People who keep their hi-fi on a living-room shelf want a full-width compact disc player to stand among their other units. It plays one disc at a time. Another shelf sits close above it, and the owner reaches only the front. Discs are to be handled by the edge, without anything rubbing the playing face. Track numbers must be readable from a chair. Every function needs a key on the front, and a remote control must work too.

The player has to keep playing while someone presses a key or sets a glass down beside it. It stands in a dry, heated room and is often left switched on for hours. It connects to an amplifier, a digital recorder and headphones through their usual plugs. The mains outlet has no earth contact.

| Need | Target or limit |
|---|---|
| Yearly volume | 20,000 |
| Shelf space, cables apart | 520 wide x 120 high x 400 mm deep |
| Mass | at most 8.5 kg |
| Disc (standard) | 120 x 1.2 mm, 15 mm hole; read from 23 to 58 mm radius at about 1.3 m/s |
| Mains | 230 V, two-pin plug, double insulated |
| Consumption | at most 20 W |
| Time to present or take in a disc | at most 3 s |
| Push of any powered part on a trapped finger | at most 25 N |
| Key travel to the click | 0.25 to 0.6 mm |
| Plugs to accept | phono (8.3 mm sleeve), square optical, 6.35 mm headphone |
| Factory cost | at most €110 |

---

**What the brief fixes**

1. **Load cases.** At 1.3 m/s the disc turns at 1300 / (2π x 25) = 8.3 rev/s near its start, about 500 rpm, and at about 210 rpm at 58 mm. The other cases are a finger trapped by the loading mechanism, a hard jab at the power button, and knocks through the shelf.

**Getting a disc in under a low shelf**

2. **A drawer at the front.** A lid on top needs open space above, and a 104 mm cabinet leaves 16 mm under the shelf. A slot with rollers grips the disc's faces. A tray needs neither.

3. **The tray sits left of centre.** The loader frame is 237.5 mm wide in a chassis of 455 mm. Centred, it would leave 109 mm on each side, too little for the 203 mm decoder board. At the left, the display, keys and that board share the right, with the transformer and supply board behind the loader.

4. **155 mm of stroke.** In play the disc's centre is 76 mm behind the front. The disc travels 144 mm, so its rear edge ends 8 mm outside. Four 22 mm notches let fingers reach the edge. The tray travels 11 mm further than the disc, for the next step.

5. **One motor loads and clamps.** Raising the deck to the disc would need a lifting frame with its own cam. Instead the disc lies in a carrier on four pins in slanted slots. Going in, the carrier meets a fixed stop, the tray runs on 11 mm, and the slots lower the carrier 5.5 mm. The disc settles on the turntable after about 4 mm, and the carrier drops clear. Ramps on the tray let the clamp lid down in the same movement. The cost aim decides this.

6. **Slow enough, gentle enough.** A 4:1 belt and two 5:1 gear pairs give 100:1 to a 60-tooth, module 1 gear on the tray's rack. The stroke takes 155 / 188.5 x 100 = 82 motor turns, 0.9 s at 5600 rpm unloaded. The bare motor stalls at 11 N mm, which is 11 x 100 / 30 = 37 N at the tray. A series resistor cuts that to 5.8 N mm, or 19 N.

7. **The tray stays guided when open.** A tail on the rack side keeps 134 mm of runner on its rail. Without it, 54 mm would remain.

**Reading through knocks**

8. **A swinging arm.** A sled needs rods, a motor and gears. An arm of 34 mm reach, swung 33 degrees each way by one coil, takes the lens from 22.7 to 59.3 mm radius. It is glass-filled PPS and turns between two 3 mm balls.

9. **A floating deck.** Spindle and arm share one cast plate on four rubber mounts of about 3 N/mm. With an estimated 196 g this gives √(12,000 / 0.196) / 2π = 39 Hz. Weight and clamp force sink it (1.9 + 1.8) / 12 = 0.3 mm, leaving 0.9 mm of travel each way.

10. **A clamp that spins freely.** A steel leaf presses an acetal puck at a point on its axis with about 1.8 N. The turntable's cone centres the puck.

**Mains without an earth**

11. **The switch stays at the back.** A mains switch behind the button would bring mains wires under the loader to the front, beside the lamp board. A 3 mm steel rod, 180 mm long, works a switch near the transformer instead. It would buckle at π² x 193,000 x 3.98 / 180² = 234 N, far above a finger's push. A hard jab meets the switch's own stop 12.1 - 8.5 - 3 = 0.6 mm before the button's pocket, so that stop's strength must be confirmed. Each of the six mains tags gets a shrunk sleeve.

12. **A linear supply.** The 20 W limit leaves room for one. The set is rated 15 W, and a 30 VA transformer feeds it. The main regulator's heat, estimated at 2 W, leaves through a finned sink in the rear panel.

**A front with thirty-one keys**

13. **An extruded panel.** A moulded front 462 mm wide needs a second large tool, besides that of the frame behind it. One aluminium section, sawn, milled and anodised, gives the 4 mm face, the groove and both flanges, which serves the cost aim.

14. **Keys in families.** One ABS moulding holds 24 keys on thin arms and another holds six. At its middle each moves 0.15 mm to its switch and 0.25 mm to the click. The open key is on the tray, so its play must also take up the tray's setting: 0.2 mm, then 0.25 mm, for a click after 0.45 mm at its switch. The tray may then stand 0.6 - 0.45 = 0.15 mm proud or 0.45 - 0.25 = 0.2 mm behind. A play of 0.4 mm would put the click at 0.65 mm even with the tray flush.

**Making it, 20,000 a year**

- *Chassis and deck:* die-cast A380 aluminium. A sheet chassis would need about 30 separate pillars, and zinc weighs over twice as much, against the mass limit. Castings ask for draft; the three tall posts are ground on top.
- *Cover and rear panel:* stamped and bent DC01 steel, coated. *Bottom plate, headphone bracket and pivot stop:* stamped galvanised steel. Each keeps one thickness.
- *Tray fascia:* stamped aluminium, anodised. *Heat sink:* extruded aluminium.
- *Frames, tray, carrier, lid, keys, knob, feet:* moulded ABS, mostly with 2 mm walls, drafted, with side cores where holes cross the draw.
- *Gears:* moulded acetal and PA6, alternating so that unlike plastics mesh.
- *Windows and light guides:* moulded acrylic with polished faces.
- *Turntable and motor pulley:* turned, with the bore reamed in the same chucking.
- *Leaf and pivot plate:* stamped 301 spring strip. *Deck mounts:* moulded rubber.

**Bought:** transformer, mains switch, fuse holder, cord, both motors, laser head, coil and magnet, display, sockets, potentiometer, end switches, belt, balls, pins, ties and screws.

**Putting it together**

1. Build the arm, then the deck with motor, turntable, balls and mounts.
2. Build the loader: motor, gears, belt, deck, tray, keepers, end switches with their leads tied underneath, then the lid.
3. Fit transformer, mains switch, push rod and boards to the chassis, then the rear panel. Lay in the loader.
4. Build the front and fix it with three screws above and three below.
5. Push on the power button, knob and tray front. Slide the loader until the shut tray is flush, at most 0.15 mm proud or 0.2 mm behind, then tighten its six screws.
6. Fit bottom plate and feet, adjust the laser with a test disc, and close the cover.

**Against the brief**

| Target | Verdict |
|---|---|
| 20,000 a year | suited to the processes chosen; cycle times and line capacity to be worked out |
| Shelf space | met: 462 x 104 x 363 mm, knob to fins |
| Mass | estimated 7 kg; to be weighed |
| Disc and radii | met on nominal sizes: 22.7 to 59.3 mm, with only 0.3 mm to spare at the inner end, against which the tolerances of stops and pivot must be added up; speed control to be tested |
| Double insulation | provided for; to be tested |
| 20 W | rated 15 W; to be measured |
| 3 s | estimated 1.4 s against 7 N, plus a short creep to the stop; to be tested |
| 25 N | not shown: at stall 19 N from the motor, about 23 N where the lid's spring helps to shut the tray, but motor and supply tolerances may take the 2 N left, so the resistor must be sized for the strongest motor; impact to be tested |
| Key travel | nominally met at the middle of 30 keys, 0.4 mm, and at the open key's switch, 0.45 mm with the tray flush; **missed at the free edge of most of the 30, up to 0.7 mm, at the open key's free end if the tray stands proud, up to 0.6 x 72 / 55 = 0.8 mm, and beside the hinge of all 31, under 0.25 mm** |
| Plugs | met by bought sockets: 8.3 mm phono, square optical, 6.45 mm bore for the 6.35 mm plug |
| Playing through knocks | to be tested |
| Playing face untouched | met: even 0.5 mm off centre, the disc rests outside 117.5 / 2 - 0.5 = 58.25 mm, beyond the 58 mm read |
| Readable from a chair | track digits 8.7 mm high; distance to be asked and tried |
| Remote control | infrared window drawn; receiver and handset not in the model yet, to be chosen |
| On for hours | not shown; transformer, regulator and laser temperatures to be measured under a low shelf |
| €110 | not costed; served by the single loading motor and extruded front |

Weak spots still open:

- The puck has 0.82 mm of room in the lid's hole. Creep, play and tolerances may use all but 0.13 mm, and a thick disc could make it touch after a warm spell, so the hole must be widened.
- The lid's spring also keeps the tray shut, with an estimated 3.9 N against 2 N from the carrier springs. ABS creep lowers that to about 3.1 N, to be checked on warm sets.
- The tray's tail passes 32.9 mm above the supply board, which limits the capacitors' height.
- The cabinet is not bonded to signal ground, so hum and radiation need measuring.
- Servo gains, chip connections and pull-ups must be confirmed on the first boards.

Before release the tray's setting, which may stand at most 0.15 mm proud, must be tried on the first sets. The buyer must also say whether the range may apply at the middle of each hinged key and at the open key's switch, since holding it over the whole face would take many loose parts, which the model doesn't have.

design.py (build123d, millimetres) builds the pieces and their assembly, and ends with product, the parts list, where each made piece names the folder of its shop programs. Its other words: bodies: what moves as one, the first standing still; joins: how the copies of a body hold; joints: a tree, each at 0 in the pose drawn; stops: copies that meet at the end of a range; couples: gears, screws, belts and cables; followers: pushed along until they touch; springs: their two ends; cables: drawn only; order: each copy with the way it comes from, and how far; show: about six seconds of the product at work; limbs: a latch, tab or flap that bends as part of its piece; yearly: how many are made in a year; spec: the ratings, loads, sizes and flows of such a product. Part 1 of 3:

FILE: design.py
import math

from build123d import *


# Cabinet
WIDTH, HEIGHT, DEPTH, LIFT = 462, 104, 333, 8
DRAFT, CAST_DRAFT = 0.6, 1  # degrees
WALL, PILOT, BOSS = 2, 2.3, 6  # mouldings, and their bosses for 2.9 screws
CLEAR = 3.4  # hole for an M3 screw
SHEET, PLATE, BRACKET_T = 0.91, 1.21, 1.9  # cover; bottom and rear; headphone bracket
FACE, FLANGE, STEP, NOSE = 4, 3, 20, 37  # panel: face, flanges, where the cover begins, depth in all
GROOVE, GROOVE_DEEP = (31, 36), 2
POSTS = [(x, 30) for x in (-222.5, 0, 222.5)]  # three screws above, three below
FEET = [(x, y) for y in (30, DEPTH - 30) for x in (-194, 194)]
FOOT_D, PAD = 50, 1.5
SIDE_SCREWS, SIDE_Z, DIMPLE, DIMPLE_D = (70, 270), 30, 2.62, 9
COVER_SCREWS, COVER_LAP = [(-190, 96), (190, 96)], 13
BOTTOM_SCREWS = [(x, y) for x in (-218, -3, 218) for y in (88, 195, 322)]
VENTS = [(x, x + 3, y, y + 22) for x in range(-120, -30, 8) for y in (259, 286)]

# Front: rectangles are (left, right, bottom, top), depths are behind the panel's face
TRAY_X = -133.5
TRAY_HOLE, TRAY_GAP = (TRAY_X - 79.5, TRAY_X + 79.5, 51, 87), 0.8
FASCIA, FASCIA_T = (TRAY_X - 74.5, TRAY_X + 74.5, 55, 81.5), 1.9
BAR = (TRAY_X - 70.5, TRAY_X + 70.5, 61.5, 69)
BAR_HOLE = (BAR[0] - 0.6, BAR[1] + 0.6, BAR[2] - 0.3, BAR[3] + 0.3)  # its ends leave room for the scar of the bar's gate
BAR_ROOT, BAR_PEGS, RIBS, RIB_PITCH = -135, [(-190, 65.25), (-143, 65.25)], 11, 3.3
OPEN_SWITCH, OPEN_PLAY = (-80, 56.3), 0.2  # the play is right once the tray's front lies flush with the panel
POWER, POWER_HOLE, POWER_STROKE = (-208, -170, 23.5, 31.5), (-212, -166, 19.5, GROOVE[1]), 3
ROD, ROD_D, ROD_L, KNURL_L, COUPLING_D = (-198, 27.5), 3, 180, 6, 7  # knurled at both ends
POWER_SPRING, BUTTON_L, POCKET = (-188, 27.5), 8.5, 12.1  # the switch ends the stroke, the pocket takes a blow
KNOB, KNOB_D, KNOB_OUT, JACK, JACK_D = (-90, 21.5), 10.5, 10, (-56, 21.5), 9.5
BRACKET, BRACKET_Y, BRACKET_SCREWS = (-112, -37.5, 13.5, 29.5), 13, [(-107, 21.5), (-42.5, 21.5)]
DISPLAY_HOLE, WINDOW, DISPLAY = (-36, 126, 18.5, HEIGHT), (-32, 122, 37, 98), (-22, 112, 42, 93)
ROW_PITCH, ROW_Z, ROW_BAR, ROW_PEGS = 19.25, (23, 31.5), (14, 17.5), [(x, 15.75) for x in (6, 64, 122)]
BLANK = (WINDOW[0], WINDOW[0] + 2 * ROW_PITCH - 0.5, *ROW_Z)
ROW_KEYS = {name: (WINDOW[0] + k * ROW_PITCH + 0.5, WINDOW[0] + (k + 1) * ROW_PITCH - 0.5, *ROW_Z)
            for k, name in enumerate(("shuffle", "repeat", "time", "loop", "scan", "favourite"), 2)}
SLIDER, SLIDER_L, SLIDER_H, SLIDER_STEP = (-21, 20.5), 15, 3, 2
KEY_W, KEY_H, KEY_GAP, KEY_OUT, ARM_T, ROW_ARM_T = 8, 6, 0.5, 1.5, 1.1, 0.8
KEY_DRAFT, KEY_LANE = 2, 2.2  # a key tapers, so that it can swing in its hole; its arm lies this far from its edge
KEY_PLAY, CLICK, KEY_STOP = 0.15, 0.25, 0.9  # to the switch, the switch's travel, until a wide key's end meets the board
DOWEL, DOWEL_D, DOWEL_L = (133.5, 72), 2.5, 2.2  # a blind hole in the panel's back places the frame and its keys
COLS, ROWS = [141.5 + 13.7 * k for k in range(6)], [73.5 - 10.6 * k for k in range(4)]
KEY_TOP, SKIP_Z, LOWER_Z, TWIN_W = 93, 84.5, 19, 17.1
SMALL = [("one", "two", "three"), ("four", "five", "six"), ("seven", "eight", "nine"), ("clear", "zero", "store", "back", "fast", "forward")]
KEYS = {name: (x, x + KEY_W, z, z + KEY_H) for names, z in zip(SMALL, ROWS) for name, x in zip(names, COLS)}
LOWER_KEYS = {name: (x, x + KEY_W, LOWER_Z, LOWER_Z + KEY_H) for name, x in zip(("timer", "select", "program", "review"), COLS[2:])}
KEY_HOLES = [*KEYS.values(), *LOWER_KEYS.values(), SKIP := (COLS[0], COLS[2] + KEY_W, SKIP_Z, KEY_TOP),
             PLAY := (COLS[3], COLS[5] + KEY_W, ROWS[0], KEY_TOP), HALT := (*PLAY[:2], ROWS[2], ROWS[1] + KEY_H)]
WIDE_KEYS = {"play": PLAY, "previous": (SKIP[0], SKIP[0] + TWIN_W, *SKIP[2:]), "next": (SKIP[1] - TWIN_W, *SKIP[1:]),
             "pause": (HALT[0], HALT[0] + TWIN_W, *HALT[2:]), "stop": (HALT[1] - TWIN_W, *HALT[1:])}
KEYS |= LOWER_KEYS | WIDE_KEYS
EYE = (COLS[0], COLS[1] + KEY_W, LOWER_Z, 28)  # infrared window
POWER_LIGHT, KEY_LIGHT = (-211, -167, 33.7, 35.7), (COLS[0], PLAY[1], 33.7, 35.7)
BACK, BOARD_Y, BOARD_T, SWITCH_Y = FACE + WALL, 14, 1.6, 8.9  # frame's back, boards' front, switches' tops

# Boards; servo, decoder and headphone amplifier share one board and one 12 V supply
CONTROL, LAMP = (-36.5, 228, 14.2, 97), (-216, -73.5, 32, 60)
TAPE_T, TAPES = 0.5, [((DISPLAY[0] + DISPLAY[1]) / 2, z) for z in (55, 84)]  # two strips carry the display
CONTROL_SCREWS = [(-32, 90), (-32, 35.5), (35, 35.5), (93, 35.5), (133.5, 90), (133.5, 55), (133.5, 21), (224, 90), (224, 55), (224, 22)]
MODE_PINS = {0.9: (-3, -1, 1, 3), 1.5: (-5.1, 5.1)}  # holes for the slide switch's pins and legs
LAMP_SCREWS = [(-190, 44), (-84, 44)]
BOARD_Z, SUPPLY, DECODER = 26, (-138, -12, 243, 327.3), (16, 219, 150, 331)
SUPPLY_SCREWS = [(x, y) for x in (-132, -18) for y in (249, 318)]
DECODER_SCREWS = [(x, y) for x in (22, 118, 213) for y in (156, 314)] + [(22, 236), (213, 236)]
SUPPLY_PLUGS = {"transformer": (-131, 280), "decoder": (-19, 280)}
DECODER_PLUGS = {"supply": (23, 280), "switches": (22, 252), "pickup": (23, 212), "spindle": (22, 184), "loader": (22, 172),
                 "headphone": (150, 157), "volume": (172, 157), "control": (92, 157)}
CONTROL_PLUGS, LAMP_PLUG = {"decoder": (64, 36), "lamp": (-15, 34)}, (-104, 38)

# Class II, so no earth: the mains wires are double insulated, and a sleeve shrunk over each tag covers it and grips its wire
REAR_Y = DEPTH - PLATE
REAR_SCREWS = [(x, 18.5) for x in (-205, 5, 205)]
SINK_X, SINK_W, SINK_Z, SINK_BASE, SINK_OUT, FINS, FIN_PITCH = -88, 136, (21.5, 89.5), 4, 20, 12, 10
SINK_SCREWS = [(SINK_X + s * 63, z) for s in (-1, 1) for z in (30, 81)]
REGULATOR, INSULATOR_T, TAB_T = (SINK_X, 44), 0.25, 2.5
CORD, FUSE, PHONO_SCREW, COAX, OPTICAL = (-177, 33), (-206, 45), (54, 62), (156, 36), (198, 34)
FLATTED, FUSE_L, TAG_L = {CORD: (10, 9), FUSE: (12.7, 11.6)}, 18, 5  # holes with two flats, so that strain relief and fuse holder can't turn
PHONOS = [(x, z) for x in (33, 47, 61) for z in (40, 54)]
TRANSFORMER, CORE_Z, CORE_T = (-182, 270), 29, 28
TRANSFORMER_SCREWS = [(TRANSFORMER[0] + x, TRANSFORMER[1] + y) for x in (-27.5, 27.5) for y in (-22, 22)]
MAINS_Y = 198
MAINS_SCREWS = [(ROD[0] + x, MAINS_Y + 8) for x in (-12, 12)]
CHASSIS_Z, WEB, RIB_Z, CHASSIS_X, FRONT_RIB = 13.15, 3.5, 21, 227.7, 46
POST_Z = HEIGHT - FACE - 0.3  # the posts' tops are machined, and the panel's flange is screwed straight on them

# Loader, about the spindle's axis
SPINDLE_Y, STROKE = 76, 155
LOADER_Z, LOADER_T, LOADER_NOSE, CARRIER_NOSE = 46, 2.5, -50, -67
BED = LOADER_Z + LOADER_T
LOADER_SCREWS = [(-85.5, -10.5), (-85.5, 100), (78, 30), (78, 96), (138.5, -30), (138.5, 100)]
LOADER_RESTS = [(-76, -25), (65.4, -25)]  # posts under the rails' noses
RAIL_X, RAIL_Z, FLOOR_Z, TRAY_HALF, TRAY_END, TRAY_NOSE = 64.2, 62.5, 65, 66.6, 160, FACE - SPINDLE_Y
GUIDE_END = 240  # the tray's tail keeps 134 mm of its runners on the rail when it is open
SIDE_TOP, RAMP, RAMP_L, DETENT, DETENT_ANGLE = 76.5, 8.5, 13, 1.2, 50  # the lid's ramps begin with a steep step, which keeps the tray shut
KEEPER_X = 76.6
KEEPERS = [(-KEEPER_X, y) for y in (-43, -2, 125)] + [(KEEPER_X, y) for y in (-43, 8, 75)]
LUG, LUG_Z, END_SWITCH_Z, END_SWITCH_X, END_HOLES = (137, 147), 69, 71, -80.5, 4.75
PLUNGER, PRESSED, PLUNGER_STROKE = 12.3, 3.5, 4.5  # an end switch trips after 1 mm; from there the motor creeps to the stop
END_SWITCHES = [(LUG[1] + PLUNGER - PRESSED, 180), (LUG[0] - STROKE - PLUNGER + PRESSED, 0)]  # tray in, tray out: y and turn
# The switches' leads run under the loader frame, out of the tray's way, each tie holding them to a bar between two slots
LEAD_D, TIE_W, TIE_T, TIE_BAR, TIE_X, TIE_Y = 1.2, 2.5, 1, 5, -74, 112
IN_TIES, OUT_TIES = [Pos(END_SWITCH_X, 144) * Rot(0, 0, 180)], [Pos(TIE_X, y) for y in (8, 80)]
CROSS_TIES = [Pos(x, TIE_Y) * Rot(0, 0, -90) for x in (-42, 75)]
TIES = IN_TIES + OUT_TIES + CROSS_TIES
SLOT, DROP, OVERRUN, WELL_Z, STOP_Y = 17, 5.5, 11, 67.5, 76
WELL_D, RELIEF_D = 121, 117.5  # a 120 mm disc rests on its rim, outside the programme's 116 mm
NOTCH_D, NOTCH_R, NOTCH_ANGLE = 22, 64.5, 55  # for the fingers
CARRIER_PINS, CARRIER_HALF, SPRING_X, ANCHOR_Y = (-44, 44), 64.2, 50, 152
LATCH_Y, LATCH_Z, PIN_HOLE = 16, (67, 73), {"carrier": 1.98, "lid": 2.98}
MODULE, PINION, WHEEL, SHIFT, BACKLASH, RACK_X = 1, 12, 60, 0.35, 0.12, 72
CENTRES, MESH_ANGLE = MODULE * (PINION + WHEEL) / 2, 72
BELT_D, SMALL_PULLEY, LARGE_PULLEY, BELT_C, BELT_Z = 1.5, 10, 40, 37.2, 52
MAIN = (RACK_X + MODULE * (WHEEL / 2 - SHIFT), -16)
MIDDLE = (MAIN[0] + CENTRES * math.cos(math.radians(MESH_ANGLE)), MAIN[1] + CENTRES * math.sin(math.radians(MESH_ANGLE)))
PULLEY = (MIDDLE[0], MIDDLE[1] + CENTRES)
MOTOR = (PULLEY[0], PULLEY[1] + BELT_C)
GEAR_TOPS, GEAR_POSTS, MIDDLE_Z = {MAIN: FLOOR_Z, MIDDLE: 66, PULLEY: 60}, {MAIN: 7, MIDDLE: BOSS, PULLEY: BOSS}, (55, 59)
END_PLAY = {MAIN: 0.3, MIDDLE: 0.8, PULLEY: 0.8}  # under the screws' heads; the two pinions carry their gate's scar there
MOTORS = {"spindle": (24.4, 12.3, 2), "loading": (32, 19.5, 2.5)}  # diameter, length, thread
MOTOR_SCREWS, SHAFT_FIT, SHAFT_KNURL = [(-8.5, 0), (8.5, 0)], 2, 2.04  # a reamed bore, pressed on the shaft's knurl until flush with its end
MOTOR_HOLES = {name: {6.1: [(0, 0)], screw + 0.2: MOTOR_SCREWS} for name, (*_, screw) in MOTORS.items()}
HINGE_Y, LID_Z, LID_HALF, LID_RIB, CHEEK, LID_BORE = 86, 79, 26.5, 9, 3.6, 3.2
LID_SPRING_Y, LID_SEAT, LEAF_Y, LEAF_Z, LEAF_T = 116, 62, 44, 88, 0.46
BRACE_Y, BRACE_Z = 155, RAIL_Z - 3  # a spine and a cross rib under the tray keep the lid's spring from leaning the hinge
LEAF_KNEE, LEAF_BEND, LEAF_FREE, BRIDGE = LEAF_Y - 6, 6, 5, 0.7

# Deck; a stock motor turns the spindle
DISC_Z, DISC_T, DECK_Z, DECK_T, TURNTABLE_Z = 69, 1.2, 54, 3, 62.5
DECK, TABLE_R, TABLE_T, TAIL_R, PUCK_R = (-61.5, 61.5, -36.5, 87.5), 15.5, 2.3, 26, 19
MOUNTS = [(x, y) for x in (-51, 51) for y in (-26, 77)]
MOUNT_D, MOUNT_LIP, MOUNT_Z = 15, 1.2, (DECK_Z - 2.4, DECK_Z + DECK_T + 1.8)  # the deck floats between a seat and a screw's head, 0.9 mm each way
REACH, SWING, PIVOT, ARM_Z, PIVOT_PLATE_Z = 34, 33, (34, 40.5), (43, 46), 37.4  # the lens sweeps radii 22.7 to 59.3
PIVOT_POSTS = [(PIVOT[0], PIVOT[1] + s * 22) for s in (-1, 1)]
PIVOT_LUGS, LUG_D, WASHER_T = [(x - 6.5, y) for x, y in PIVOT_POSTS], 2, 0.8  # place the pivot plate, and so square the beam to the disc
# The arm turns between two balls, each in a drop of silicone oil, 1000 cSt
BALL_D, BALLS_Z, HEAD_SCREWS = 3, (PIVOT_PLATE_Z + 0.72, DECK_Z - 0.5), [(-REACH, -4), (-REACH, 4)]  # the lower ball bends the plate's tongue by 0.4

CUT = Mode.SUBTRACT


def grown(rect, by):
    return rect[0] - by, rect[1] + by, rect[2] - by, rect[3] + by


def around(point, wide, high):
    return point[0] - wide / 2, point[0] + wide / 2, point[1] - high / 2, point[1] + high / 2


def middle(rect):
    return (rect[0] + rect[1]) / 2, (rect[2] + rect[3]) / 2


def both(x0, x1, y0, y1):
    return [(x0, x1, y0, y1), (-x1, -x0, y0, y1)]


def polar(r, degrees):
    return r * math.cos(math.radians(degrees)), r * math.sin(math.radians(degrees))


def in_cabinet(points):
    return [(x + TRAY_X, y + SPINDLE_Y) for x, y in points]


def rectangles(rects, r=0, mode=Mode.ADD):
    for rect in rects:
        with Locations(middle(rect)):
            size = abs(rect[1] - rect[0]), abs(rect[3] - rect[2])
            RectangleRounded(*size, r, mode=mode) if r else Rectangle(*size, mode=mode)


def circles(points, d, mode=Mode.ADD):
    with Locations(*points):
        Circle(d / 2, mode=mode)


def blocks(rects, start, end, taper=DRAFT, mode=Mode.ADD, r=0, on=Plane.XY):
    """Rectangles extruded from start to end; they narrow on the way."""
    with BuildSketch(on.offset(start)) as outline:
        rectangles(rects, r)
    extrude(outline.sketch, end - start, taper=taper, mode=mode)


def rounds(points, d, start, end, taper=DRAFT, mode=Mode.ADD, on=Plane.XY):
    """Circles extruded from start to end; they narrow on the way."""
    with BuildSketch(on.offset(start)) as outline:
        circles(points, d)
    extrude(outline.sketch, end - start, taper=taper, mode=mode)


def turned(profile, mode=Mode.ADD):
    with BuildSketch(Plane.XZ) as section:
        Polygon(*profile, align=None)
    revolve(section.sketch, Axis.Z, mode=mode)


def bosses(points, start, end, d=BOSS, pilot=PILOT):
    rounds(points, d, start, end)
    rounds(points, pilot + 0.1, end, end + math.copysign(min(abs(end - start) + 0.5, 10), start - end), mode=CUT)


def caps(rects, back, taper=DRAFT):
    """Hollow keys, each with a rib across it that presses its switch."""
    blocks(rects, -BACK, KEY_OUT, taper, r=0.9)
    chamfer(edges().group_by(Axis.Z)[-1], 0.4)
    blocks(rects, -BACK, -back, 0, r=0.9)
    halves = [(x0, x1, k[2] + 1.2, k[3] - 1.2) for k in rects for x0, x1 in ((k[0] + 1.2, middle(k)[0] - 0.6), (middle(k)[0] + 0.6, k[1] - 1.2))]
    blocks(halves, -back, 0, mode=CUT)
    blocks([around(middle(k), 1.2, 3) for k in rects], -back, KEY_PLAY - SWITCH_Y, 0)
    blocks([(x, x + 1.2, k[2] + 1, k[3] - 1) for k in rects if k[1] - k[0] > 2 * KEY_W for x in (k[0], k[1] - 1.2)], -back, KEY_STOP - BOARD_Y)  # stops


def teeth(count, shift, start, end):
    """Involute teeth, 20 degrees."""
    pitch, angle = MODULE * count / 2, math.radians(20)
    root, tip = pitch + (shift - 1.25) * MODULE, pitch + (shift + 1) * MODULE

    def point(r, k, side):
        roll = math.acos(min(pitch * math.cos(angle) / r, 1))
        half = (math.pi / 2 + 2 * shift * math.tan(angle) - BACKLASH / MODULE) / count + math.tan(angle) - angle - math.tan(roll) + roll
        return polar(r, 360 * k / count + side * math.degrees(half))

    with BuildSketch(Plane.XY.offset(start)) as outline:
        flanks = [[point(r, k, side) for r in (root, (root + tip) / 2, tip)[::-side]] for k in range(count) for side in (-1, 1)]
        make_face([edge for a, b in zip(flanks, flanks[1:] + flanks) for edge in (Edge.make_three_point_arc(*a), Edge.make_line(a[2], b[0]))])
    extrude(outline.sketch, end - start, dir=(0, 0, 1))


# ---- Cabinet

PANEL_SECTION = [(0, LIFT), (NOSE, LIFT), (NOSE, LIFT + FLANGE), (FACE, LIFT + FLANGE), (FACE, HEIGHT - FACE),
                 (NOSE - 3, HEIGHT - FACE), (NOSE, HEIGHT - FACE + 1),  # lead-in for the chassis' posts
                 (NOSE, HEIGHT - 1), (STEP, HEIGHT - 1), (STEP, HEIGHT), (0, HEIGHT), (0, GROOVE[1]), (GROOVE_DEEP, GROOVE[1]),
                 (GROOVE_DEEP, GROOVE[0]), (0, GROOVE[0])]
PANEL_R, PANEL_CUT = 1.25, FACE + 0.3
PANEL_WINDOWS = [TRAY_HOLE, POWER_HOLE, (*DISPLAY_HOLE[:3], HEIGHT + 3), grown(EYE, 0.2), *(grown(k, KEY_GAP) for k in KEY_HOLES),
                 (KEY_LIGHT[0] - 1.2, KEY_LIGHT[1] + 1.2, KEY_LIGHT[2] - 0.3, GROOVE[1])]
PANEL_HOLES = {KNOB: KNOB_D + 0.7, JACK: JACK_D + 0.5}


def make_front_panel():
    with BuildPart() as panel:
        with BuildSketch(Plane.YZ):
            Polygon(*PANEL_SECTION, align=None)
        extrude(amount=WIDTH / 2, both=True)
        blocks(PANEL_WINDOWS, 0, -PANEL_CUT, 0, CUT, PANEL_R, Plane.XZ)
        for point, d in PANEL_HOLES.items():
            rounds([point], d, 0, -FACE, 0, CUT, Plane.XZ)
        rounds([DOWEL], DOWEL_D, -FACE, DOWEL_L - FACE, 0, CUT, Plane.XZ)
        rounds(POSTS + FEET[:2], CLEAR, LIFT, LIFT + FLANGE, 0, CUT)
        with Locations(*[(*p, HEIGHT - 1) for p in POSTS]):
            CounterSinkHole(CLEAR / 2, CLEAR, FLANGE, 90)
    return panel.part


FRAME_RIM = (-WIDTH / 2, WIDTH / 2, LIFT + FLANGE, HEIGHT - FACE - 0.5)  # clamped at the bottom, free at the top
GATE_TAB = (38, 52, FRAME_RIM[2], FRAME_RIM[2] + WALL)  # keeps the gate's scar clear of the panel


def make_front_frame():
    with BuildPart() as frame:
        blocks([FRAME_RIM], -NOSE, -FACE, r=1)
        blocks([grown(FRAME_RIM, -WALL)], -NOSE, -BACK, mode=CUT, r=1)
        blocks([GATE_TAB], -NOSE, -NOSE - 2)
        blocks([BLANK], -FACE, KEY_OUT, r=0.9)
        chamfer(frame.edges().group_by(Axis.Z)[-1], 0.4)
        blocks([grown(BLANK, -1.5)], -BACK, 0, mode=CUT)
        blocks([grown(POWER, 1.8)], -BACK, -POCKET - 1.5)  # the power button's guide
        blocks([grown(POWER, 0.35)], -FACE, -POCKET, mode=CUT)
        rounds([POWER_SPRING], 3, -POCKET, 2 - POCKET)
        rounds([ROD], ROD_D + 0.5, -POCKET, -POCKET - 1.5, 0, CUT)
        rounds([ROD], ROD_D + 2.5, -POCKET - 1.5, -POCKET - 0.5, 45, CUT)  # leads the rod in
        rounds([DOWEL], DOWEL_D - 0.1, -FACE, DOWEL_L - FACE - 0.4)
        bosses(CONTROL_SCREWS + LAMP_SCREWS, -BACK, -BOARD_Y, 5.8)
        bosses(BRACKET_SCREWS, -BACK, BRACKET_T - BRACKET_Y, 5.8)
        rounds(BRACKET_SCREWS, PILOT, -BACK, -FACE, 0, CUT)
        with BuildSketch(Plane.XY.offset(-BACK)):
            rectangles([TRAY_HOLE, grown(DISPLAY, -1), grown(EYE, -2), grown(POWER_LIGHT, 0.1), grown(KEY_LIGHT, 0.1),
                        grown((ROW_KEYS["shuffle"][0], *ROW_KEYS["favourite"][1:]), 0.5), grown((COLS[0], PLAY[1], ROWS[3], KEY_TOP), 1),
                        grown((COLS[2], *KEYS["review"][1:]), 1), around(SLIDER, SLIDER_L + 2 * SLIDER_STEP + 0.6, SLIDER_H + 0.4)])
            circles([KNOB, JACK], 12)
            circles([ROW_PEGS[1]], 2)
            with Locations(*ROW_PEGS[::2]):  # the middle peg places the key row, the outer ones stand in slots
                SlotOverall(2.6, 2)
        extrude(amount=WALL, mode=CUT)
        for points, z, wide, ahead in ((POSTS, FRAME_RIM[3], 8.5, 3.5), (POSTS + FEET[:2], FRAME_RIM[2], 3.8, 1.7)):  # notches, whose ends posts and screws hold forward
            blocks([around((x, z), wide, 6) for x, _ in points], -NOSE, ahead - POSTS[0][1], mode=CUT)
    return frame.part

def chassis_posts():
    """Places, diameter at the foot, top and thread."""
    return [(in_cabinet(LOADER_SCREWS), 7.6, LOADER_Z, 3), (SUPPLY_SCREWS + DECODER_SCREWS, 7, BOARD_Z, 3),
            (TRANSFORMER_SCREWS, 8.5, CORE_Z, 4), (MAINS_SCREWS + FEET, 7, RIB_Z, 3)]

def make_chassis(stock=0):
    top, rim = CHASSIS_Z + WEB, (-CHASSIS_X, CHASSIS_X, FRONT_RIB, REAR_Y)
    left, right, fore, aft = grown(rim, -2.7)
    cells = [(left, -57, fore, 234.5), (-54, 3, fore, 234.5), (left, 3, 237.5, aft),
             (7, right, fore, 147), (7, right, 150, 234.5), (7, right, 237.5, aft)]  # ribs stand between them
    with BuildPart() as chassis:
        for end in (RIB_Z, LIFT + PLATE):
            blocks([rim], CHASSIS_Z, end, CAST_DRAFT, r=4)
        for start, end in ((RIB_Z, top), (LIFT + PLATE, CHASSIS_Z)):
            blocks(cells, start, end, 3, CUT, r=2.5)
        fillet(chassis.faces().filter_by(Plane.XY).filter_by_position(Axis.Z, CHASSIS_Z - 1, top + 1).edges(), 1)
        blocks([*both(186, CHASSIS_X - 0.2, 24, FRONT_RIB + 2), (-8, 11, 24, FRONT_RIB + 2)], CHASSIS_Z, top, CAST_DRAFT, r=2)
        blocks([(-176, -66, 60, 224), (-45, -12, 60, 224), (28, 206, 60, 138), (28, 206, 166, 226), (28, 206, 246, 294), (-124, -26, 258, 310),
                (-202, -162, 250, 290)], top, CHASSIS_Z, 3, CUT, r=8)
        rounds(POSTS, 8.2, top, POST_Z + stock)
        blocks([*both(219, 222, POSTS[0][1], FRONT_RIB + 2), (0.5, 3.5, POSTS[0][1], FRONT_RIB)], top, 36, CAST_DRAFT)  # feed and brace the tall posts
        rounds(in_cabinet(LOADER_RESTS), 6, top, LOADER_Z, CAST_DRAFT)
        blocks([(ROD[0] - 4.8, ROD[0] + 4.8, 54, 57)], top, ROD[1] + 1, CAST_DRAFT)  # a fork aims the push rod at the front
        blocks([(ROD[0] - 2.1, ROD[0] + 2.1, 53, 58)], ROD[1] + 1, ROD[1] - 2, 3, CUT)
        for points, d, end, _ in chassis_posts():
            rounds(points, d, top, end, CAST_DRAFT)
        rounds(BOTTOM_SCREWS + FEET[2:], 7, CHASSIS_Z, LIFT + PLATE, 3)
        blocks([b for y in SIDE_SCREWS for b in both(CHASSIS_X - 6.5, CHASSIS_X, y - 4, y + 4)], CHASSIS_Z, SIDE_Z + 4.5, CAST_DRAFT)
        blocks([(x - 4, x + 4, REAR_Y - 6.5, REAR_Y) for x, _ in REAR_SCREWS], CHASSIS_Z, 23, CAST_DRAFT)
    return chassis.part


def chassis_threads():
    """Mouth, direction, thread and its length."""
    up, down = (0, 0, 1), (0, 0, -1)
    return [*(((*p, POST_Z), down, 3, 8) for p in POSTS), *(((*p, CHASSIS_Z), up, 3, 8) for p in POSTS),
            *(((*p, end), down, d, 8) for points, _, end, d in chassis_posts()[:3] for p in points),
            *(((*p, RIB_Z), down, 3, RIB_Z - LIFT) for p in MAINS_SCREWS + FEET), *(((*p, LIFT + PLATE), up, 3, 9) for p in BOTTOM_SCREWS),
            *(((s * CHASSIS_X, y, SIDE_Z), (-s, 0, 0), 3, 8) for s in (-1, 1) for y in SIDE_SCREWS),
            *(((x, REAR_Y, z), (0, -1, 0), 3, 8) for x, z in REAR_SCREWS)]


def tapped(casting, threads):
    with BuildPart() as piece:
        add(casting)
        for mouth, way, d, length in threads:
            rounds([(0, 0)], d, 0, length, 0, CUT, Plane(mouth, z_dir=way))
    return piece.part


COVER_TONGUE, COVER_TAB = WIDTH / 2 - 2.5, WIDTH / 2 - 4


def make_top_cover():
    half, inner, end = WIDTH / 2, WIDTH / 2 - SHEET, DEPTH + SHEET
    with BuildPart() as cover:
        with BuildSketch(Plane.XZ.offset(-NOSE - 0.2)):
            rectangles([(-half, half, 0, HEIGHT)], 2 * SHEET)
            rectangles([(-inner, inner, -5, HEIGHT - SHEET)], SHEET, CUT)
            rectangles([(-half, half, 0, LIFT)], mode=CUT)
        extrude(amount=NOSE + 0.2 - end)
        blocks([(-COVER_TONGUE, COVER_TONGUE, STEP + 0.2, NOSE + 1)], HEIGHT - SHEET, HEIGHT, 0)
        blocks([(-COVER_TONGUE, COVER_TONGUE, DEPTH - 3, end)], HEIGHT - SHEET, HEIGHT, 0, CUT)  # reliefs beside the rear flange
        with BuildSketch(Plane.YZ):
            rectangles([(0, end, 0, HEIGHT)], 2 * SHEET)
            rectangles([(0, DEPTH, 0, HEIGHT - SHEET)], SHEET, CUT)
            rectangles([(DEPTH - 4, end, HEIGHT - COVER_LAP, HEIGHT)], mode=Mode.INTERSECT)
        extrude(amount=COVER_TAB, both=True)
        rounds(COVER_SCREWS, CLEAR, -DEPTH, -end, 0, CUT, Plane.XZ)
        for side in (-1, 1):  # dimples sink the side screws
            points = [(y, SIDE_Z) for y in SIDE_SCREWS]
            rounds(points, DIMPLE_D + 2 * DIMPLE, side * inner, side * (inner - DIMPLE), 45, on=Plane.YZ)
            rounds(points, DIMPLE_D + 2 * DIMPLE, side * half, side * (half - DIMPLE), 45, CUT, Plane.YZ)
            rounds(points, CLEAR, side * half, side * (inner - DIMPLE), 0, CUT, Plane.YZ)
    return cover.part


INSIDE = WIDTH / 2 - SHEET - 0.3
BOTTOM = (-INSIDE, INSIDE, NOSE + 0.3, REAR_Y - 0.2)


def make_bottom_plate():
    with BuildPart() as plate:
        with BuildSketch():
            rectangles([BOTTOM], 2)
            circles(BOTTOM_SCREWS + FEET[2:], CLEAR, CUT)
            rectangles(VENTS, 1, CUT)
        extrude(amount=PLATE)
    return plate.part


REAR_TOP, REAR_LIP = HEIGHT - SHEET - 0.1, 10
REAR_HOLES = {CLEAR: REAR_SCREWS + SINK_SCREWS + [PHONO_SCREW], 2.2: COVER_SCREWS, 10: PHONOS + [COAX]}
REAR_WINDOWS = [around((SINK_X, sum(SINK_Z) / 2), FINS * FIN_PITCH - 4, SINK_Z[1] - SINK_Z[0] + 1.4), around(OPTICAL, 11, 11),
                *((x, x + 3, 70, 88) for x in range(90, 200, 8))]


def make_rear_panel():
    with BuildPart() as panel:
        with BuildSketch(Plane.YZ):
            rectangles([(-50, 0, 0, REAR_TOP)], 2 * PLATE)
            rectangles([(-50, -PLATE, 0, REAR_TOP - PLATE)], PLATE, CUT)
            rectangles([(-REAR_LIP, 0, LIFT, REAR_TOP)], mode=Mode.INTERSECT)
        extrude(amount=INSIDE - 0.4, both=True)
        with BuildSketch(Plane.XZ):
            for (x, z), (d, flats) in FLATTED.items():
                circles([(x, z)], d)
                rectangles([around((x, z + s * (flats / 2 + 1)), d, 2) for s in (-1, 1)], mode=CUT)
            rectangles(REAR_WINDOWS, 1)
            for d, points in REAR_HOLES.items():
                circles(points, d)
        extrude(amount=PLATE, mode=CUT)
    return panel.part


SINK_SECTION = [(-SINK_W / 2, 0), (-SINK_W / 2, -SINK_BASE), (SINK_W / 2, -SINK_BASE), (SINK_W / 2, 0),
                *((((FINS - 1) / 2 - k) * FIN_PITCH + x, y) for k in range(FINS) for x, y in ((1.4, 0), (1, SINK_OUT + PLATE), (-1, SINK_OUT + PLATE), (-1.4, 0)))]
SINK_HOLES = [(x - SINK_X, z - SINK_Z[0]) for x, z in SINK_SCREWS + [REGULATOR]]


def make_heat_sink():
    with BuildPart() as sink:
        with BuildSketch():
            Polygon(*SINK_SECTION, align=None)
        extrude(amount=SINK_Z[1] - SINK_Z[0], dir=(0, 0, 1))
        rounds(SINK_HOLES, 3, 0, SINK_BASE, 0, CUT, Plane.XZ)
    return sink.part


def make_foot():
    r = FOOT_D / 2
    with BuildPart() as foot:
        turned([(CLEAR / 2, LIFT), (9, LIFT), (9.2, PAD + WALL), (r - WALL - 0.1, PAD + WALL), (r - WALL, LIFT), (r, LIFT), (r - 0.1, PAD),
                (7.2, PAD), (7, LIFT - WALL), (CLEAR / 2, LIFT - WALL)])
    return foot.part


PAD_D = (FOOT_D - 2, 30)


def make_foot_pad():
    with BuildPart() as pad:
        rounds([(0, 0)], PAD_D[0], 0, PAD, 0)
        rounds([(0, 0)], PAD_D[1], 0, PAD, 0, CUT)
    return pad.part


# ---- Front: x to the right, y up, z toward the user

def key_arms(name):
    """The x of root and elbow for each of a key's arms, and their height. A wide key is hinged along its lower edge on two short ones."""
    x0, x1, z0, z1 = KEYS[name]
    rib = COLS[1] - COLS[0] - 1.5  # from a twin key's outer end to the far side of the rib below it
    if name == "play":
        arms = [(x0 - 1.5, x0 + 5.5), (x1 + 1.5, x1 - 5.5)]
    elif name in ("previous", "pause"):
        arms = [(x0 - 1.5, x0 + 4.5), (x0 + rib, x1)]
    elif name in ("next", "stop"):
        arms = [(x1 + 1.5, x1 - 4.5), (x1 - rib, x0)]
    else:
        arms = [(x0 - 1.5, x1)]
    return arms, z1 + KEY_LANE if name in LOWER_KEYS else z0 - KEY_LANE


KEY_PLATE = (128, 228, 15, 96.8)


def make_key_block():
    with BuildPart() as block:
        with BuildSketch(Plane.XY.offset(-BACK)):
            rectangles([KEY_PLATE], 1)
            rectangles([(k[0] - 1.5, k[1] + 1.5, *((k[2] - 1.2, k[3] + 4.2) if n in LOWER_KEYS else (k[2] - 4.2, k[3] + 1.2))) for n, k in KEYS.items()], mode=CUT)
            rectangles([grown(EYE, -1), (KEY_LIGHT[0] - 2.5, KEY_LIGHT[1] + 2.5, *grown(KEY_LIGHT, 0.2)[2:])], mode=CUT)
            rectangles([(COLS[k] + KEY_W + 1.5, COLS[k + 1] - 1.5, z - 5, z - 1.5) for z, ribs in ((SKIP[2], (0, 1)), (HALT[2], (3, 4))) for k in ribs])
            circles(CONTROL_SCREWS[4::2] + CONTROL_SCREWS[7:], 6.1, CUT)
            circles([CONTROL_SCREWS[5]], 5.9, CUT)  # places the block on the frame
            rectangles([(x, KEY_PLATE[1], z - 2, z + 2) for x, z in CONTROL_SCREWS[7:]], mode=CUT)
        extrude(amount=-1.6)
        with BuildSketch(Plane.XY.offset(-BACK)):
            for name, key in KEYS.items():
                arms, z = key_arms(name)
                edge = key[3] - 1.1 if name in LOWER_KEYS else key[2] + 1.1
                for root, elbow in arms:
                    rectangles([(root, elbow, z - 0.7, z + 0.7), (elbow, elbow + math.copysign(1.2, root - elbow), z, edge)])
        extrude(amount=-ARM_T)
        caps(KEYS.values(), BACK + ARM_T, KEY_DRAFT)
        bars = [(x - 2.85, z) for x, z in zip(COLS[1:], (78, 78, 78, 46, 46))]
        rounds(bars + [(x, z) for x in (135, 223.5) for z in (31, 75)], 2.2, -BACK - 1.6, -BOARD_Y)  # pillars bear on the board
    return block.part


def make_key_row():
    with BuildPart() as row:
        blocks([(ROW_PEGS[0][0] - 2, ROW_PEGS[-1][0] + 2, *ROW_BAR)], -BACK, -BACK - WALL, 0)
        blocks([(x - 0.8, x + 0.8, ROW_BAR[1], ROW_Z[0] + 1) for k in ROW_KEYS.values() for x in (k[0] + 3, k[1] - 3)], -BACK, -BACK - ROW_ARM_T, 0)
        caps(ROW_KEYS.values(), BACK + ROW_ARM_T)
        rounds(ROW_PEGS, 1.9, -BACK, -FACE - 0.2, 0)
        rounds(ROW_PEGS, 2.2, -BACK - WALL, -BOARD_Y)
    return row.part


def make_mode_slider():
    with BuildPart() as slider:
        blocks([around((0, 0), SLIDER_L + 10, 6)], -BACK - 0.2, -BACK - 3.2, 0)
        blocks([around((0, 0), SLIDER_L, SLIDER_H)], -BACK - 0.2, KEY_OUT)
        blocks([around((0, 0), 2, SLIDER_H - 0.2)], KEY_OUT, KEY_OUT + 1.5, 0)
        blocks([around((0, 0), 2.3, 1.8)], -BACK - 3.2, 0.8 - BACK, 0, CUT)  # takes the switch's lever
    return slider.part


def make_window(rect):
    with BuildPart() as window:
        blocks([around((0, 0), rect[1] - rect[0], rect[3] - rect[2])], -FACE, -0.5, 1, r=1.2)
        chamfer(window.edges().group_by(Axis.Z)[-1], 0.5)
    return window.part


def make_display_window():
    return make_window(WINDOW)


def make_infrared_window():
    return make_window(EYE)


def make_light_guide(rect):
    half = (rect[1] - rect[0]) / 2
    with BuildPart() as guide:
        with BuildSketch():
            rectangles([(-half, half, 0.3, BACK), (-half - 2, half + 2, BACK, BOARD_Y - 2), *both(half - 1, half + 2, BACK, BOARD_Y)])
        extrude(amount=rect[3] - rect[2])
    return guide.part


def make_power_light():
    return make_light_guide(POWER_LIGHT)


def make_key_light():
    return make_light_guide(KEY_LIGHT)


def make_power_button():
    back = -BUTTON_L
    x0, x1, z0, z1 = grown(POWER, -1.3)
    with BuildPart() as button:
        blocks([POWER], back, KEY_OUT, r=0.9)
        chamfer(button.edges().group_by(Axis.Z)[-1], 0.6)
        blocks([(x0, ROD[0] - 2.8, z0, z1), (ROD[0] + 2.8, x1, z0, z1)], back, 0, mode=CUT)
        rounds([ROD], ROD_D - 0.03, back, 0, 0, CUT)
        rounds([POWER_SPRING], 3, 0, -3)
    return button.part


def make_push_rod():
    with BuildPart() as rod:
        rounds([(0, 0)], ROD_D, 0, ROD_L, 0)
    return rod.part


def make_rod_coupling():
    with BuildPart() as coupling:
        rounds([(0, 0)], COUPLING_D, 0, 8)
        rounds([(0, 0)], COUPLING_D, 0, -7)
        rounds([(0, 0)], ROD_D - 0.03, 8, 1, 0, CUT)
        blocks([around((0, 0), 3.24, 3.24)], -7, -1, 0, CUT)  # for a 3.3 square plunger
        blocks([around((0, 0), 1, COUPLING_D + 1)], -7, -1, 0, CUT)  # slit, so that the clip keeps it tight
    return coupling.part


def make_volume_knob():
    with BuildPart() as knob:
        r = KNOB_D / 2
        turned([(0, -3), (r, -3), (r - 0.15, KNOB_OUT - 0.5), (r - 0.65, KNOB_OUT), (0, KNOB_OUT)])
        blocks([(-0.5, 0.5, -6, 6)], KNOB_OUT, KNOB_OUT - 0.6, 0, CUT)  # pointer
        rounds([(0, 0)], 5.91, 7, 1.5, 0, CUT)  # the 18 splines of a 6 mm split shaft bite into it
        rounds([(0, 0)], 6.6, -3, 1.5, mode=CUT)
    return knob.part


BRACKET_HOLES = {7.3: [KNOB], 9.7: [JACK], CLEAR: BRACKET_SCREWS, 2.6: [(KNOB[0] + 7.8, KNOB[1])]}


def make_headphone_bracket():
    with BuildPart() as bracket:
        with BuildSketch():
            rectangles([BRACKET], 2)
            for d, points in BRACKET_HOLES.items():
                circles(points, d, CUT)
        extrude(amount=BRACKET_T)
    return bracket.part


LATCH_WINDOWS = [(TRAY_X + x0, TRAY_X + x1, z0, z1) for x0, x1, z0, z1 in both(TRAY_HALF - 2, TRAY_HALF + 0.2, LATCH_Z[0] - 0.5, LATCH_Z[1] + 0.5)]


def make_tray_front():
    with BuildPart() as front:
        with BuildSketch(Plane.XY.offset(-FACE)):
            rectangles([grown(TRAY_HOLE, -TRAY_GAP)], 1)
            rectangles([(BAR_ROOT, TRAY_X + TRAY_HALF - 4, BAR[2] - 0.3, BAR[3] + 0.3), (OPEN_SWITCH[0] - 2, OPEN_SWITCH[0] + 2, FASCIA[2] + 0.2, BAR[2])], mode=CUT)
            circles(BAR_PEGS, 2.6, CUT)
        extrude(amount=FACE - FASCIA_T)
        blocks([(TRAY_X + 60, BAR[1] + 0.5, BAR[2] - 0.3, BAR[3] + 0.3)], -FASCIA_T, -FASCIA_T - 1.2, 0, CUT)
        blocks([(TRAY_X - 56, TRAY_X - 36, RAIL_Z - 1.6, RAIL_Z - 0.1), (TRAY_X - 56, TRAY_X + 56, SIDE_TOP + 0.1, SIDE_TOP + 1.6)], -FACE, -FACE - 3, 0)
        for side in (-1, 1):  # latches
            x = [TRAY_X + side * (TRAY_HALF + d) for d in (-0.7, 1.9, 0.6)]
            blocks([(x[0], x[1], *LATCH_Z)], -FACE, -LATCH_Y - 2.6)
            with BuildSketch(Plane.XZ.offset(-LATCH_Z[0])):
                Polygon((x[0], -LATCH_Y - 0.4), (x[2], -LATCH_Y - 2.6), (x[0], -LATCH_Y - 2.6), align=None)
            extrude(amount=LATCH_Z[1] - LATCH_Z[0], dir=(0, 1, 0), mode=CUT)
        blocks(LATCH_WINDOWS, -FASCIA_T, -LATCH_Y, mode=CUT)
    return front.part


def make_tray_fascia():
    with BuildPart() as fascia:
        with BuildSketch():
            rectangles([FASCIA], 1)
            rectangles([BAR_HOLE], 1, CUT)
        extrude(amount=FASCIA_T)
    return fascia.part


def make_open_bar():
    x = OPEN_SWITCH[0]
    with BuildPart() as bar:
        blocks([BAR], -FASCIA_T, KEY_OUT, r=0.9)
        chamfer(bar.edges().group_by(Axis.Z)[-1], 0.4)
        blocks([around((BAR[1] - 2.5 - k * RIB_PITCH, middle(BAR)[1]), 1.2, 9) for k in range(RIBS)], KEY_OUT, KEY_OUT - 0.6, 0, CUT)
        blocks([(BAR_ROOT, BAR_ROOT + 6, BAR[2], BAR[3])], -FASCIA_T, -0.3, 0, CUT)  # the neck that bends
        rounds(BAR_PEGS, 2.5, -FASCIA_T, 0.2 - FACE, 0)
        blocks([(x - 1.5, x + 1.5, BAR[2], BAR[2] + 4)], -FASCIA_T, -FASCIA_T - 1, 0)
        blocks([(x - 1.5, x + 1.5, FASCIA[2] + 0.6, RAIL_Z - 0.4)], -FASCIA_T, OPEN_PLAY - SWITCH_Y)  # finger to the switch
    return bar.part


# ---- Loader

END_SCREWS = [(END_SWITCH_X + s * END_HOLES, y) for y, _ in END_SWITCHES for s in (-1, 1)]

def make_loader_frame():
    lean = math.tan(math.radians(DRAFT))
    with BuildPart() as frame:
        with BuildSketch(Plane.XY.offset(LOADER_Z)) as plan:
            Polygon((-80, LOADER_NOSE), (82, LOADER_NOSE), (82, -36), (144.5, -36), (144.5, 108), (82, 108), (82, TRAY_END), (-93, TRAY_END), (-93, -36), (-80, -36), align=None)
            fillet(plan.vertices(), 3)
        extrude(amount=LOADER_T + 0.5, dir=(0, 0, 1))
        with BuildSketch(Plane.XY.offset(BED)):
            add(plan.sketch_local)
            offset(amount=-WALL)
        extrude(amount=1, dir=(0, 0, 1), mode=CUT)
        blocks(both(RAIL_X, TRAY_HALF, LOADER_NOSE + 1, TRAY_END - 1), BED, RAIL_Z)  # rails
        blocks([b for y in (-34, 40, 90, 140) for b in both(66, 72, y - 0.8, y + 0.8)], BED, RAIL_Z - 4)
        blocks([(TRAY_HALF - 1, 132, y - 0.8, y + 0.8) for y in (-23, 103)], BED, BED + 5)
        bosses(KEEPERS, BED, FLOOR_Z + 0.3, 6.4)
        for place, top in GEAR_TOPS.items():
            bosses([place], BED, top + END_PLAY[place], GEAR_POSTS[place])
        rounds([*KEEPERS, MAIN, MIDDLE], 3, LOADER_Z, LOADER_Z + 7.5, mode=CUT)
        rounds(MOUNTS, MOUNT_D + 1, BED, MOUNT_Z[0])
        rounds(MOUNTS, BOSS, *MOUNT_Z)
        rounds(MOUNTS, MOUNT_D - 3, LOADER_Z, MOUNT_Z[0] - WALL, mode=CUT)
        rounds(MOUNTS, PILOT, MOUNT_Z[0] - WALL, MOUNT_Z[1], 0, CUT)
        bosses(END_SCREWS, BED, END_SWITCH_Z, 5, 1.75)
        slant, x = (END_SWITCH_Z - BED) * lean, END_SWITCH_X + END_HOLES
        for y, way in ((LUG[1], 1), (LUG[0] - STROKE, -1)):  # the tray's two stops, ribbed to the switches' bosses and the rail
            blocks([(x - 1.5, x + 1.5, y - way * slant, y + way * (PLUNGER - PRESSED - 1.6))], BED, END_SWITCH_Z)
            blocks([around((END_SWITCH_X, y + way * (PLUNGER - PRESSED)), 7, 2)], BED, END_SWITCH_Z)
            blocks([(x, 1 - TRAY_HALF, y + way, y + way * 3)], BED, RAIL_Z - 1)
        face = STOP_Y - (WELL_Z - BED) * lean
        blocks([(-LID_HALF - 2, LID_HALF + 2, face, face + 2.6)], BED, LID_Z - 2)  # the carrier's stop
        blocks(both(LID_HALF + 0.1, LID_HALF + CHEEK, face + 0.5, HINGE_Y + 8), BED, LID_Z + 4.5)
        rounds([(HINGE_Y, LID_Z)], LID_BORE, -35, 35, 0, CUT, Plane.YZ)
        blocks([(-0.8, 0.8, face + 1, BRACE_Y), (-RAIL_X - 1, RAIL_X + 1, BRACE_Y - 0.8, BRACE_Y + 0.8)], BED, BRACE_Z)
        rounds([(0, LID_SPRING_Y)], 11, BED, LID_SEAT)
        rounds([(0, LID_SPRING_Y)], 6, LID_SEAT, LID_SEAT + 3)
        rounds([(0, LID_SPRING_Y)], 7, LOADER_Z, LID_SEAT - WALL, mode=CUT)
        with BuildSketch(Plane.XY.offset(LOADER_Z)):
            rectangles([(-62, 62, -16, 68.5), *both(20, 58, 128, 150)], 4)
            with Locations(*LOADER_SCREWS):  # slots, to set the tray's front flush with the panel
                SlotOverall(CLEAR + 1.6, CLEAR, rotation=90)
            with Locations(*TIES):
                rectangles(both(*around(((TIE_BAR + TIE_T + 1) / 2, 0), TIE_T + 1, TIE_W + 1)), 0.4)
            for d, points in MOTOR_HOLES["loading"].items():
                circles([(MOTOR[0] + x, MOTOR[1] + y) for x, y in points], d)
        extrude(amount=LOADER_T, mode=CUT)
    return frame.part


def tray_slots():
    """In the tray's sides: the slots that lower the carrier, and a window for the front's latch."""
    with Locations(*[(y + OVERRUN / 2, WELL_Z + DROP / 2) for y in CARRIER_PINS]):
        SlotCenterToCenter(math.hypot(OVERRUN, DROP) - 0.2, 2.3, rotation=math.degrees(math.atan2(DROP, OVERRUN)))
    rectangles([grown((LATCH_Y - SPINDLE_Y, LATCH_Y - SPINDLE_Y + 2.6, *LATCH_Z), 0.25)])


def make_tray():
    edge, gap, flank = RACK_X + MODULE, math.pi * MODULE / 4 + BACKLASH / 2, math.tan(math.radians(20))
    foot, step = (LID_Z - SIDE_TOP) * math.tan(math.radians(DETENT_ANGLE / 2)), DETENT / math.tan(math.radians(DETENT_ANGLE))
    with BuildPart() as tray:
        with BuildSketch(Plane.XY.offset(RAIL_Z)):
            rectangles([(-TRAY_HALF, TRAY_HALF, TRAY_NOSE, TRAY_END), (-edge, edge, LOADER_NOSE, TRAY_END)])
            rectangles([(-SLOT, SLOT, -SLOT, TRAY_END + SLOT)], SLOT - 0.5, CUT)
            rectangles([(-36, 36, STOP_Y - 0.15, TRAY_END + 5)], 3, CUT)  # a hard push ends on the carrier's stop
            rectangles([(-edge, -TRAY_HALF, LUG[0] - 1, LUG[1] + 1)], mode=CUT)
            Polygon((36, TRAY_END), (edge, TRAY_END), (edge, GUIDE_END), (56, GUIDE_END), align=None)  # tail
            with Locations(*[(RACK_X, MAIN[1] + k * math.pi * MODULE) for k in range(-4, 55)]):  # rack
                Polygon(*[(x * MODULE, s * (gap + x * MODULE * flank)) for x, s in ((-1.25, -1), (1.1, -1), (1.1, 1), (-1.25, 1))], align=None, mode=CUT)
        extrude(amount=FLOOR_Z - RAIL_Z)
        blocks([(x, x + 1.8, LOADER_NOSE, GUIDE_END) for x in (RAIL_X - 1.8, TRAY_HALF)], RAIL_Z, RAIL_Z - 2, 0)  # runners, astride the rail beside the rack
        blocks([(s * (CARRIER_HALF + 0.2), s * TRAY_HALF, TRAY_NOSE, end) for s, end in ((-1, TRAY_END), (1, GUIDE_END))], FLOOR_Z, SIDE_TOP + RAMP)
        blocks([(1 - TRAY_HALF, TRAY_HALF - 1, TRAY_NOSE, TRAY_NOSE + 2.2)], FLOOR_Z, SIDE_TOP)
        with BuildSketch(Plane.YZ):  # the ramps that lift the lid
            Polygon((TRAY_NOSE, SIDE_TOP), (foot, SIDE_TOP), (foot + step, SIDE_TOP + DETENT), (foot + RAMP_L, SIDE_TOP + RAMP),
                    (TRAY_NOSE, SIDE_TOP + RAMP), align=None)
            tray_slots()
        extrude(amount=edge, both=True, mode=CUT)
        blocks([(END_SWITCH_X - 4.5, -TRAY_HALF + 1, *LUG)], END_SWITCH_Z, SIDE_TOP + 1)
        blocks([(END_SWITCH_X - 4.5, -TRAY_HALF + 1, *LUG)], END_SWITCH_Z, LUG_Z, 0)
        blocks([grown((END_SWITCH_X - 4.5, WALL - TRAY_HALF, *LUG), -WALL)], SIDE_TOP + 1, END_SWITCH_Z, mode=CUT)
        blocks(both(SPRING_X - 4, SPRING_X + 4, ANCHOR_Y, ANCHOR_Y + WALL), FLOOR_Z, WELL_Z + 4)
        blocks(both(SPRING_X - 0.6, SPRING_X + 0.6, ANCHOR_Y - 1, ANCHOR_Y + 3), WELL_Z + 4, WELL_Z + 1.5, 0, CUT)  # notches for the springs' hooks
    return tray.part


def make_disc_carrier():
    outline, low, top = (-CARRIER_HALF, CARRIER_HALF, CARRIER_NOSE, STOP_Y), WELL_Z - WALL, WELL_Z + 2.5
    with BuildPart() as carrier:
        for end in (low, top):
            blocks([outline], WELL_Z, end, r=3)
        turned([(0, WELL_Z), (WELL_D / 2, WELL_Z), (WELL_D / 2 + 1.25, top), (0, top)], CUT)
        rounds([(0, 0)], RELIEF_D, WELL_Z, WELL_Z - 0.5, 0, CUT)
        for end in (low, top):
            rounds([polar(NOTCH_R, a + s * NOTCH_ANGLE) for a in (0, 180) for s in (-1, 1)], NOTCH_D, WELL_Z, end, -DRAFT, CUT)
        blocks([(-SLOT, SLOT, -SLOT, 50)], low, WELL_Z, 0, CUT, SLOT - 0.5)
        blocks([(-SLOT, SLOT, 20, STOP_Y + 1)], low, WELL_Z + BRIDGE, 0, CUT)  # the lens swings under the rim
        with BuildSketch(Plane.XY.offset(low)):
            rectangles([grown(outline, -WALL)], 1)
            Circle(WELL_D / 2 + WALL, mode=CUT)
            rectangles([(-70, 70, -22, 22), (-SLOT - WALL, SLOT + WALL, -70, 80), *(b for y in CARRIER_PINS for b in both(40, 70, y - 2.5, y + 2.5))], mode=CUT)
        extrude(amount=WALL, mode=CUT)
        for side in (-1, 1):
            rounds([(y, WELL_Z) for y in CARRIER_PINS], PIN_HOLE["carrier"], side * CARRIER_HALF, side * (TRAY_HALF - 10), 0, CUT, Plane.YZ)
        rounds([(s * SPRING_X, STOP_Y - 2.8) for s in (-1, 1)], 2, low, top, 0, CUT)  # eyes for the springs' hooks, round a bar of 1.8 x 2.5
        blocks(both(SPRING_X - 0.6, SPRING_X + 0.6, STOP_Y - 2.8, STOP_Y + 1), top, WELL_Z + 0.5, 0, CUT)
    return carrier.part


def hub(gear, pinion=None):
    """A gear's hub and bore, from the loader's bed up."""
    rounds([(0, 0)], GEAR_POSTS[gear] + 3, pinion or GEAR_TOPS[gear], BED)
    rounds([(0, 0)], GEAR_POSTS[gear] + 0.25, BED, GEAR_TOPS[gear], mode=CUT)


def wheel(start, end):
    teeth(WHEEL, -SHIFT, start, end)
    rounds([(0, 0)], MODULE * WHEEL - 8, start, end - WALL, 0, CUT)


def make_main_gear():
    with BuildPart() as gear:
        wheel(FLOOR_Z - 3.5, FLOOR_Z)
        hub(MAIN)
    return gear.part


def make_middle_gear():
    with BuildPart() as gear:
        wheel(*MIDDLE_Z)
        teeth(PINION, SHIFT, MIDDLE_Z[1], GEAR_TOPS[MIDDLE])
        hub(MIDDLE, MIDDLE_Z[1])
    return gear.part


def sheave(d, inner, groove=1.8, rim=1):
    """A rim with a round groove for the belt."""
    with BuildSketch(Plane.XZ) as section:
        rectangles([(inner, d / 2 + rim, BELT_Z - 2, BELT_Z + 2)])
        rectangles([(d / 2 - BELT_D / 2, d, BELT_Z - groove / 2, BELT_Z + groove / 2)], groove / 2 - 0.05, CUT)
    revolve(section.sketch, Axis.Z)


def make_pulley_gear():
    with BuildPart() as gear:
        sheave(LARGE_PULLEY, 0)
        rounds([(0, 0)], LARGE_PULLEY - 5, BELT_Z - 2, BELT_Z, 0, CUT)
        teeth(PINION, SHIFT, BELT_Z + 2, GEAR_TOPS[PULLEY])
        hub(PULLEY, BELT_Z)
    return gear.part


def make_motor_pulley():
    with BuildPart() as pulley:
        sheave(SMALL_PULLEY, SHAFT_FIT / 2, 2, BELT_D / 2)
    return pulley.part


def make_hold_down_lid():
    low, top, nose = LID_Z - 1, LID_Z + 1, [(-62, -7), (-22, -24), (22, -24), (62, -7)]
    with BuildPart() as lid:
        with BuildSketch(Plane.XY.offset(low)):
            Polygon(*nose, (62, 7), (LID_HALF, 50), (LID_HALF, LID_SPRING_Y + 7), (-LID_HALF, LID_SPRING_Y + 7), (-LID_HALF, 50), (-62, 7), align=None)
            Circle(16.5, mode=CUT)
        extrude(amount=WALL, dir=(0, 0, 1))
        with BuildSketch(Plane.XY.offset(top)):  # ribs carry the spring's force to the hinge and the ramps
            Polygon(*nose, *((x, y + 1.7) for x, y in reversed(nose)), align=None)
        extrude(amount=LID_RIB, dir=(0, 0, 1), taper=DRAFT)
        blocks([*both(21, 22.6, -23, LID_SPRING_Y + 5), (-22, 22, LID_SPRING_Y - 0.8, LID_SPRING_Y + 0.8)], top, top + LID_RIB)
        for side in (-1, 1):
            rounds([(0, LID_Z)], 2 * (LID_Z - SIDE_TOP), side * 58, side * (TRAY_HALF + 0.5), 0, on=Plane.YZ)  # ride on the tray's ramps
            rounds([(HINGE_Y, LID_Z)], 6.4, side * (LID_HALF - 10), side * LID_HALF, 0, on=Plane.YZ)
            rounds([(HINGE_Y, LID_Z)], PIN_HOLE["lid"], side * (LID_HALF - 8.5), side * LID_HALF, 0, CUT, Plane.YZ)
        rounds([(0, LID_SPRING_Y)], 6, low, low - 2)
        rounds([(0, LEAF_Y)], BOSS, top, LEAF_Z)
        rounds([(0, LEAF_Y + 8)], 4, top, LEAF_Z)
        rounds([(0, LEAF_Y + 8)], 2, LEAF_Z, LEAF_Z + 1.5, 0)
        rounds([(0, LEAF_Y)], PILOT, low, LEAF_Z, 0, CUT)
    return lid.part


LEAF, LEAF_HOLES = (-4, 4, -5, LEAF_Y + 12), {3.2: [(0, LEAF_Y)], 2.2: [(0, LEAF_Y + 8)]}
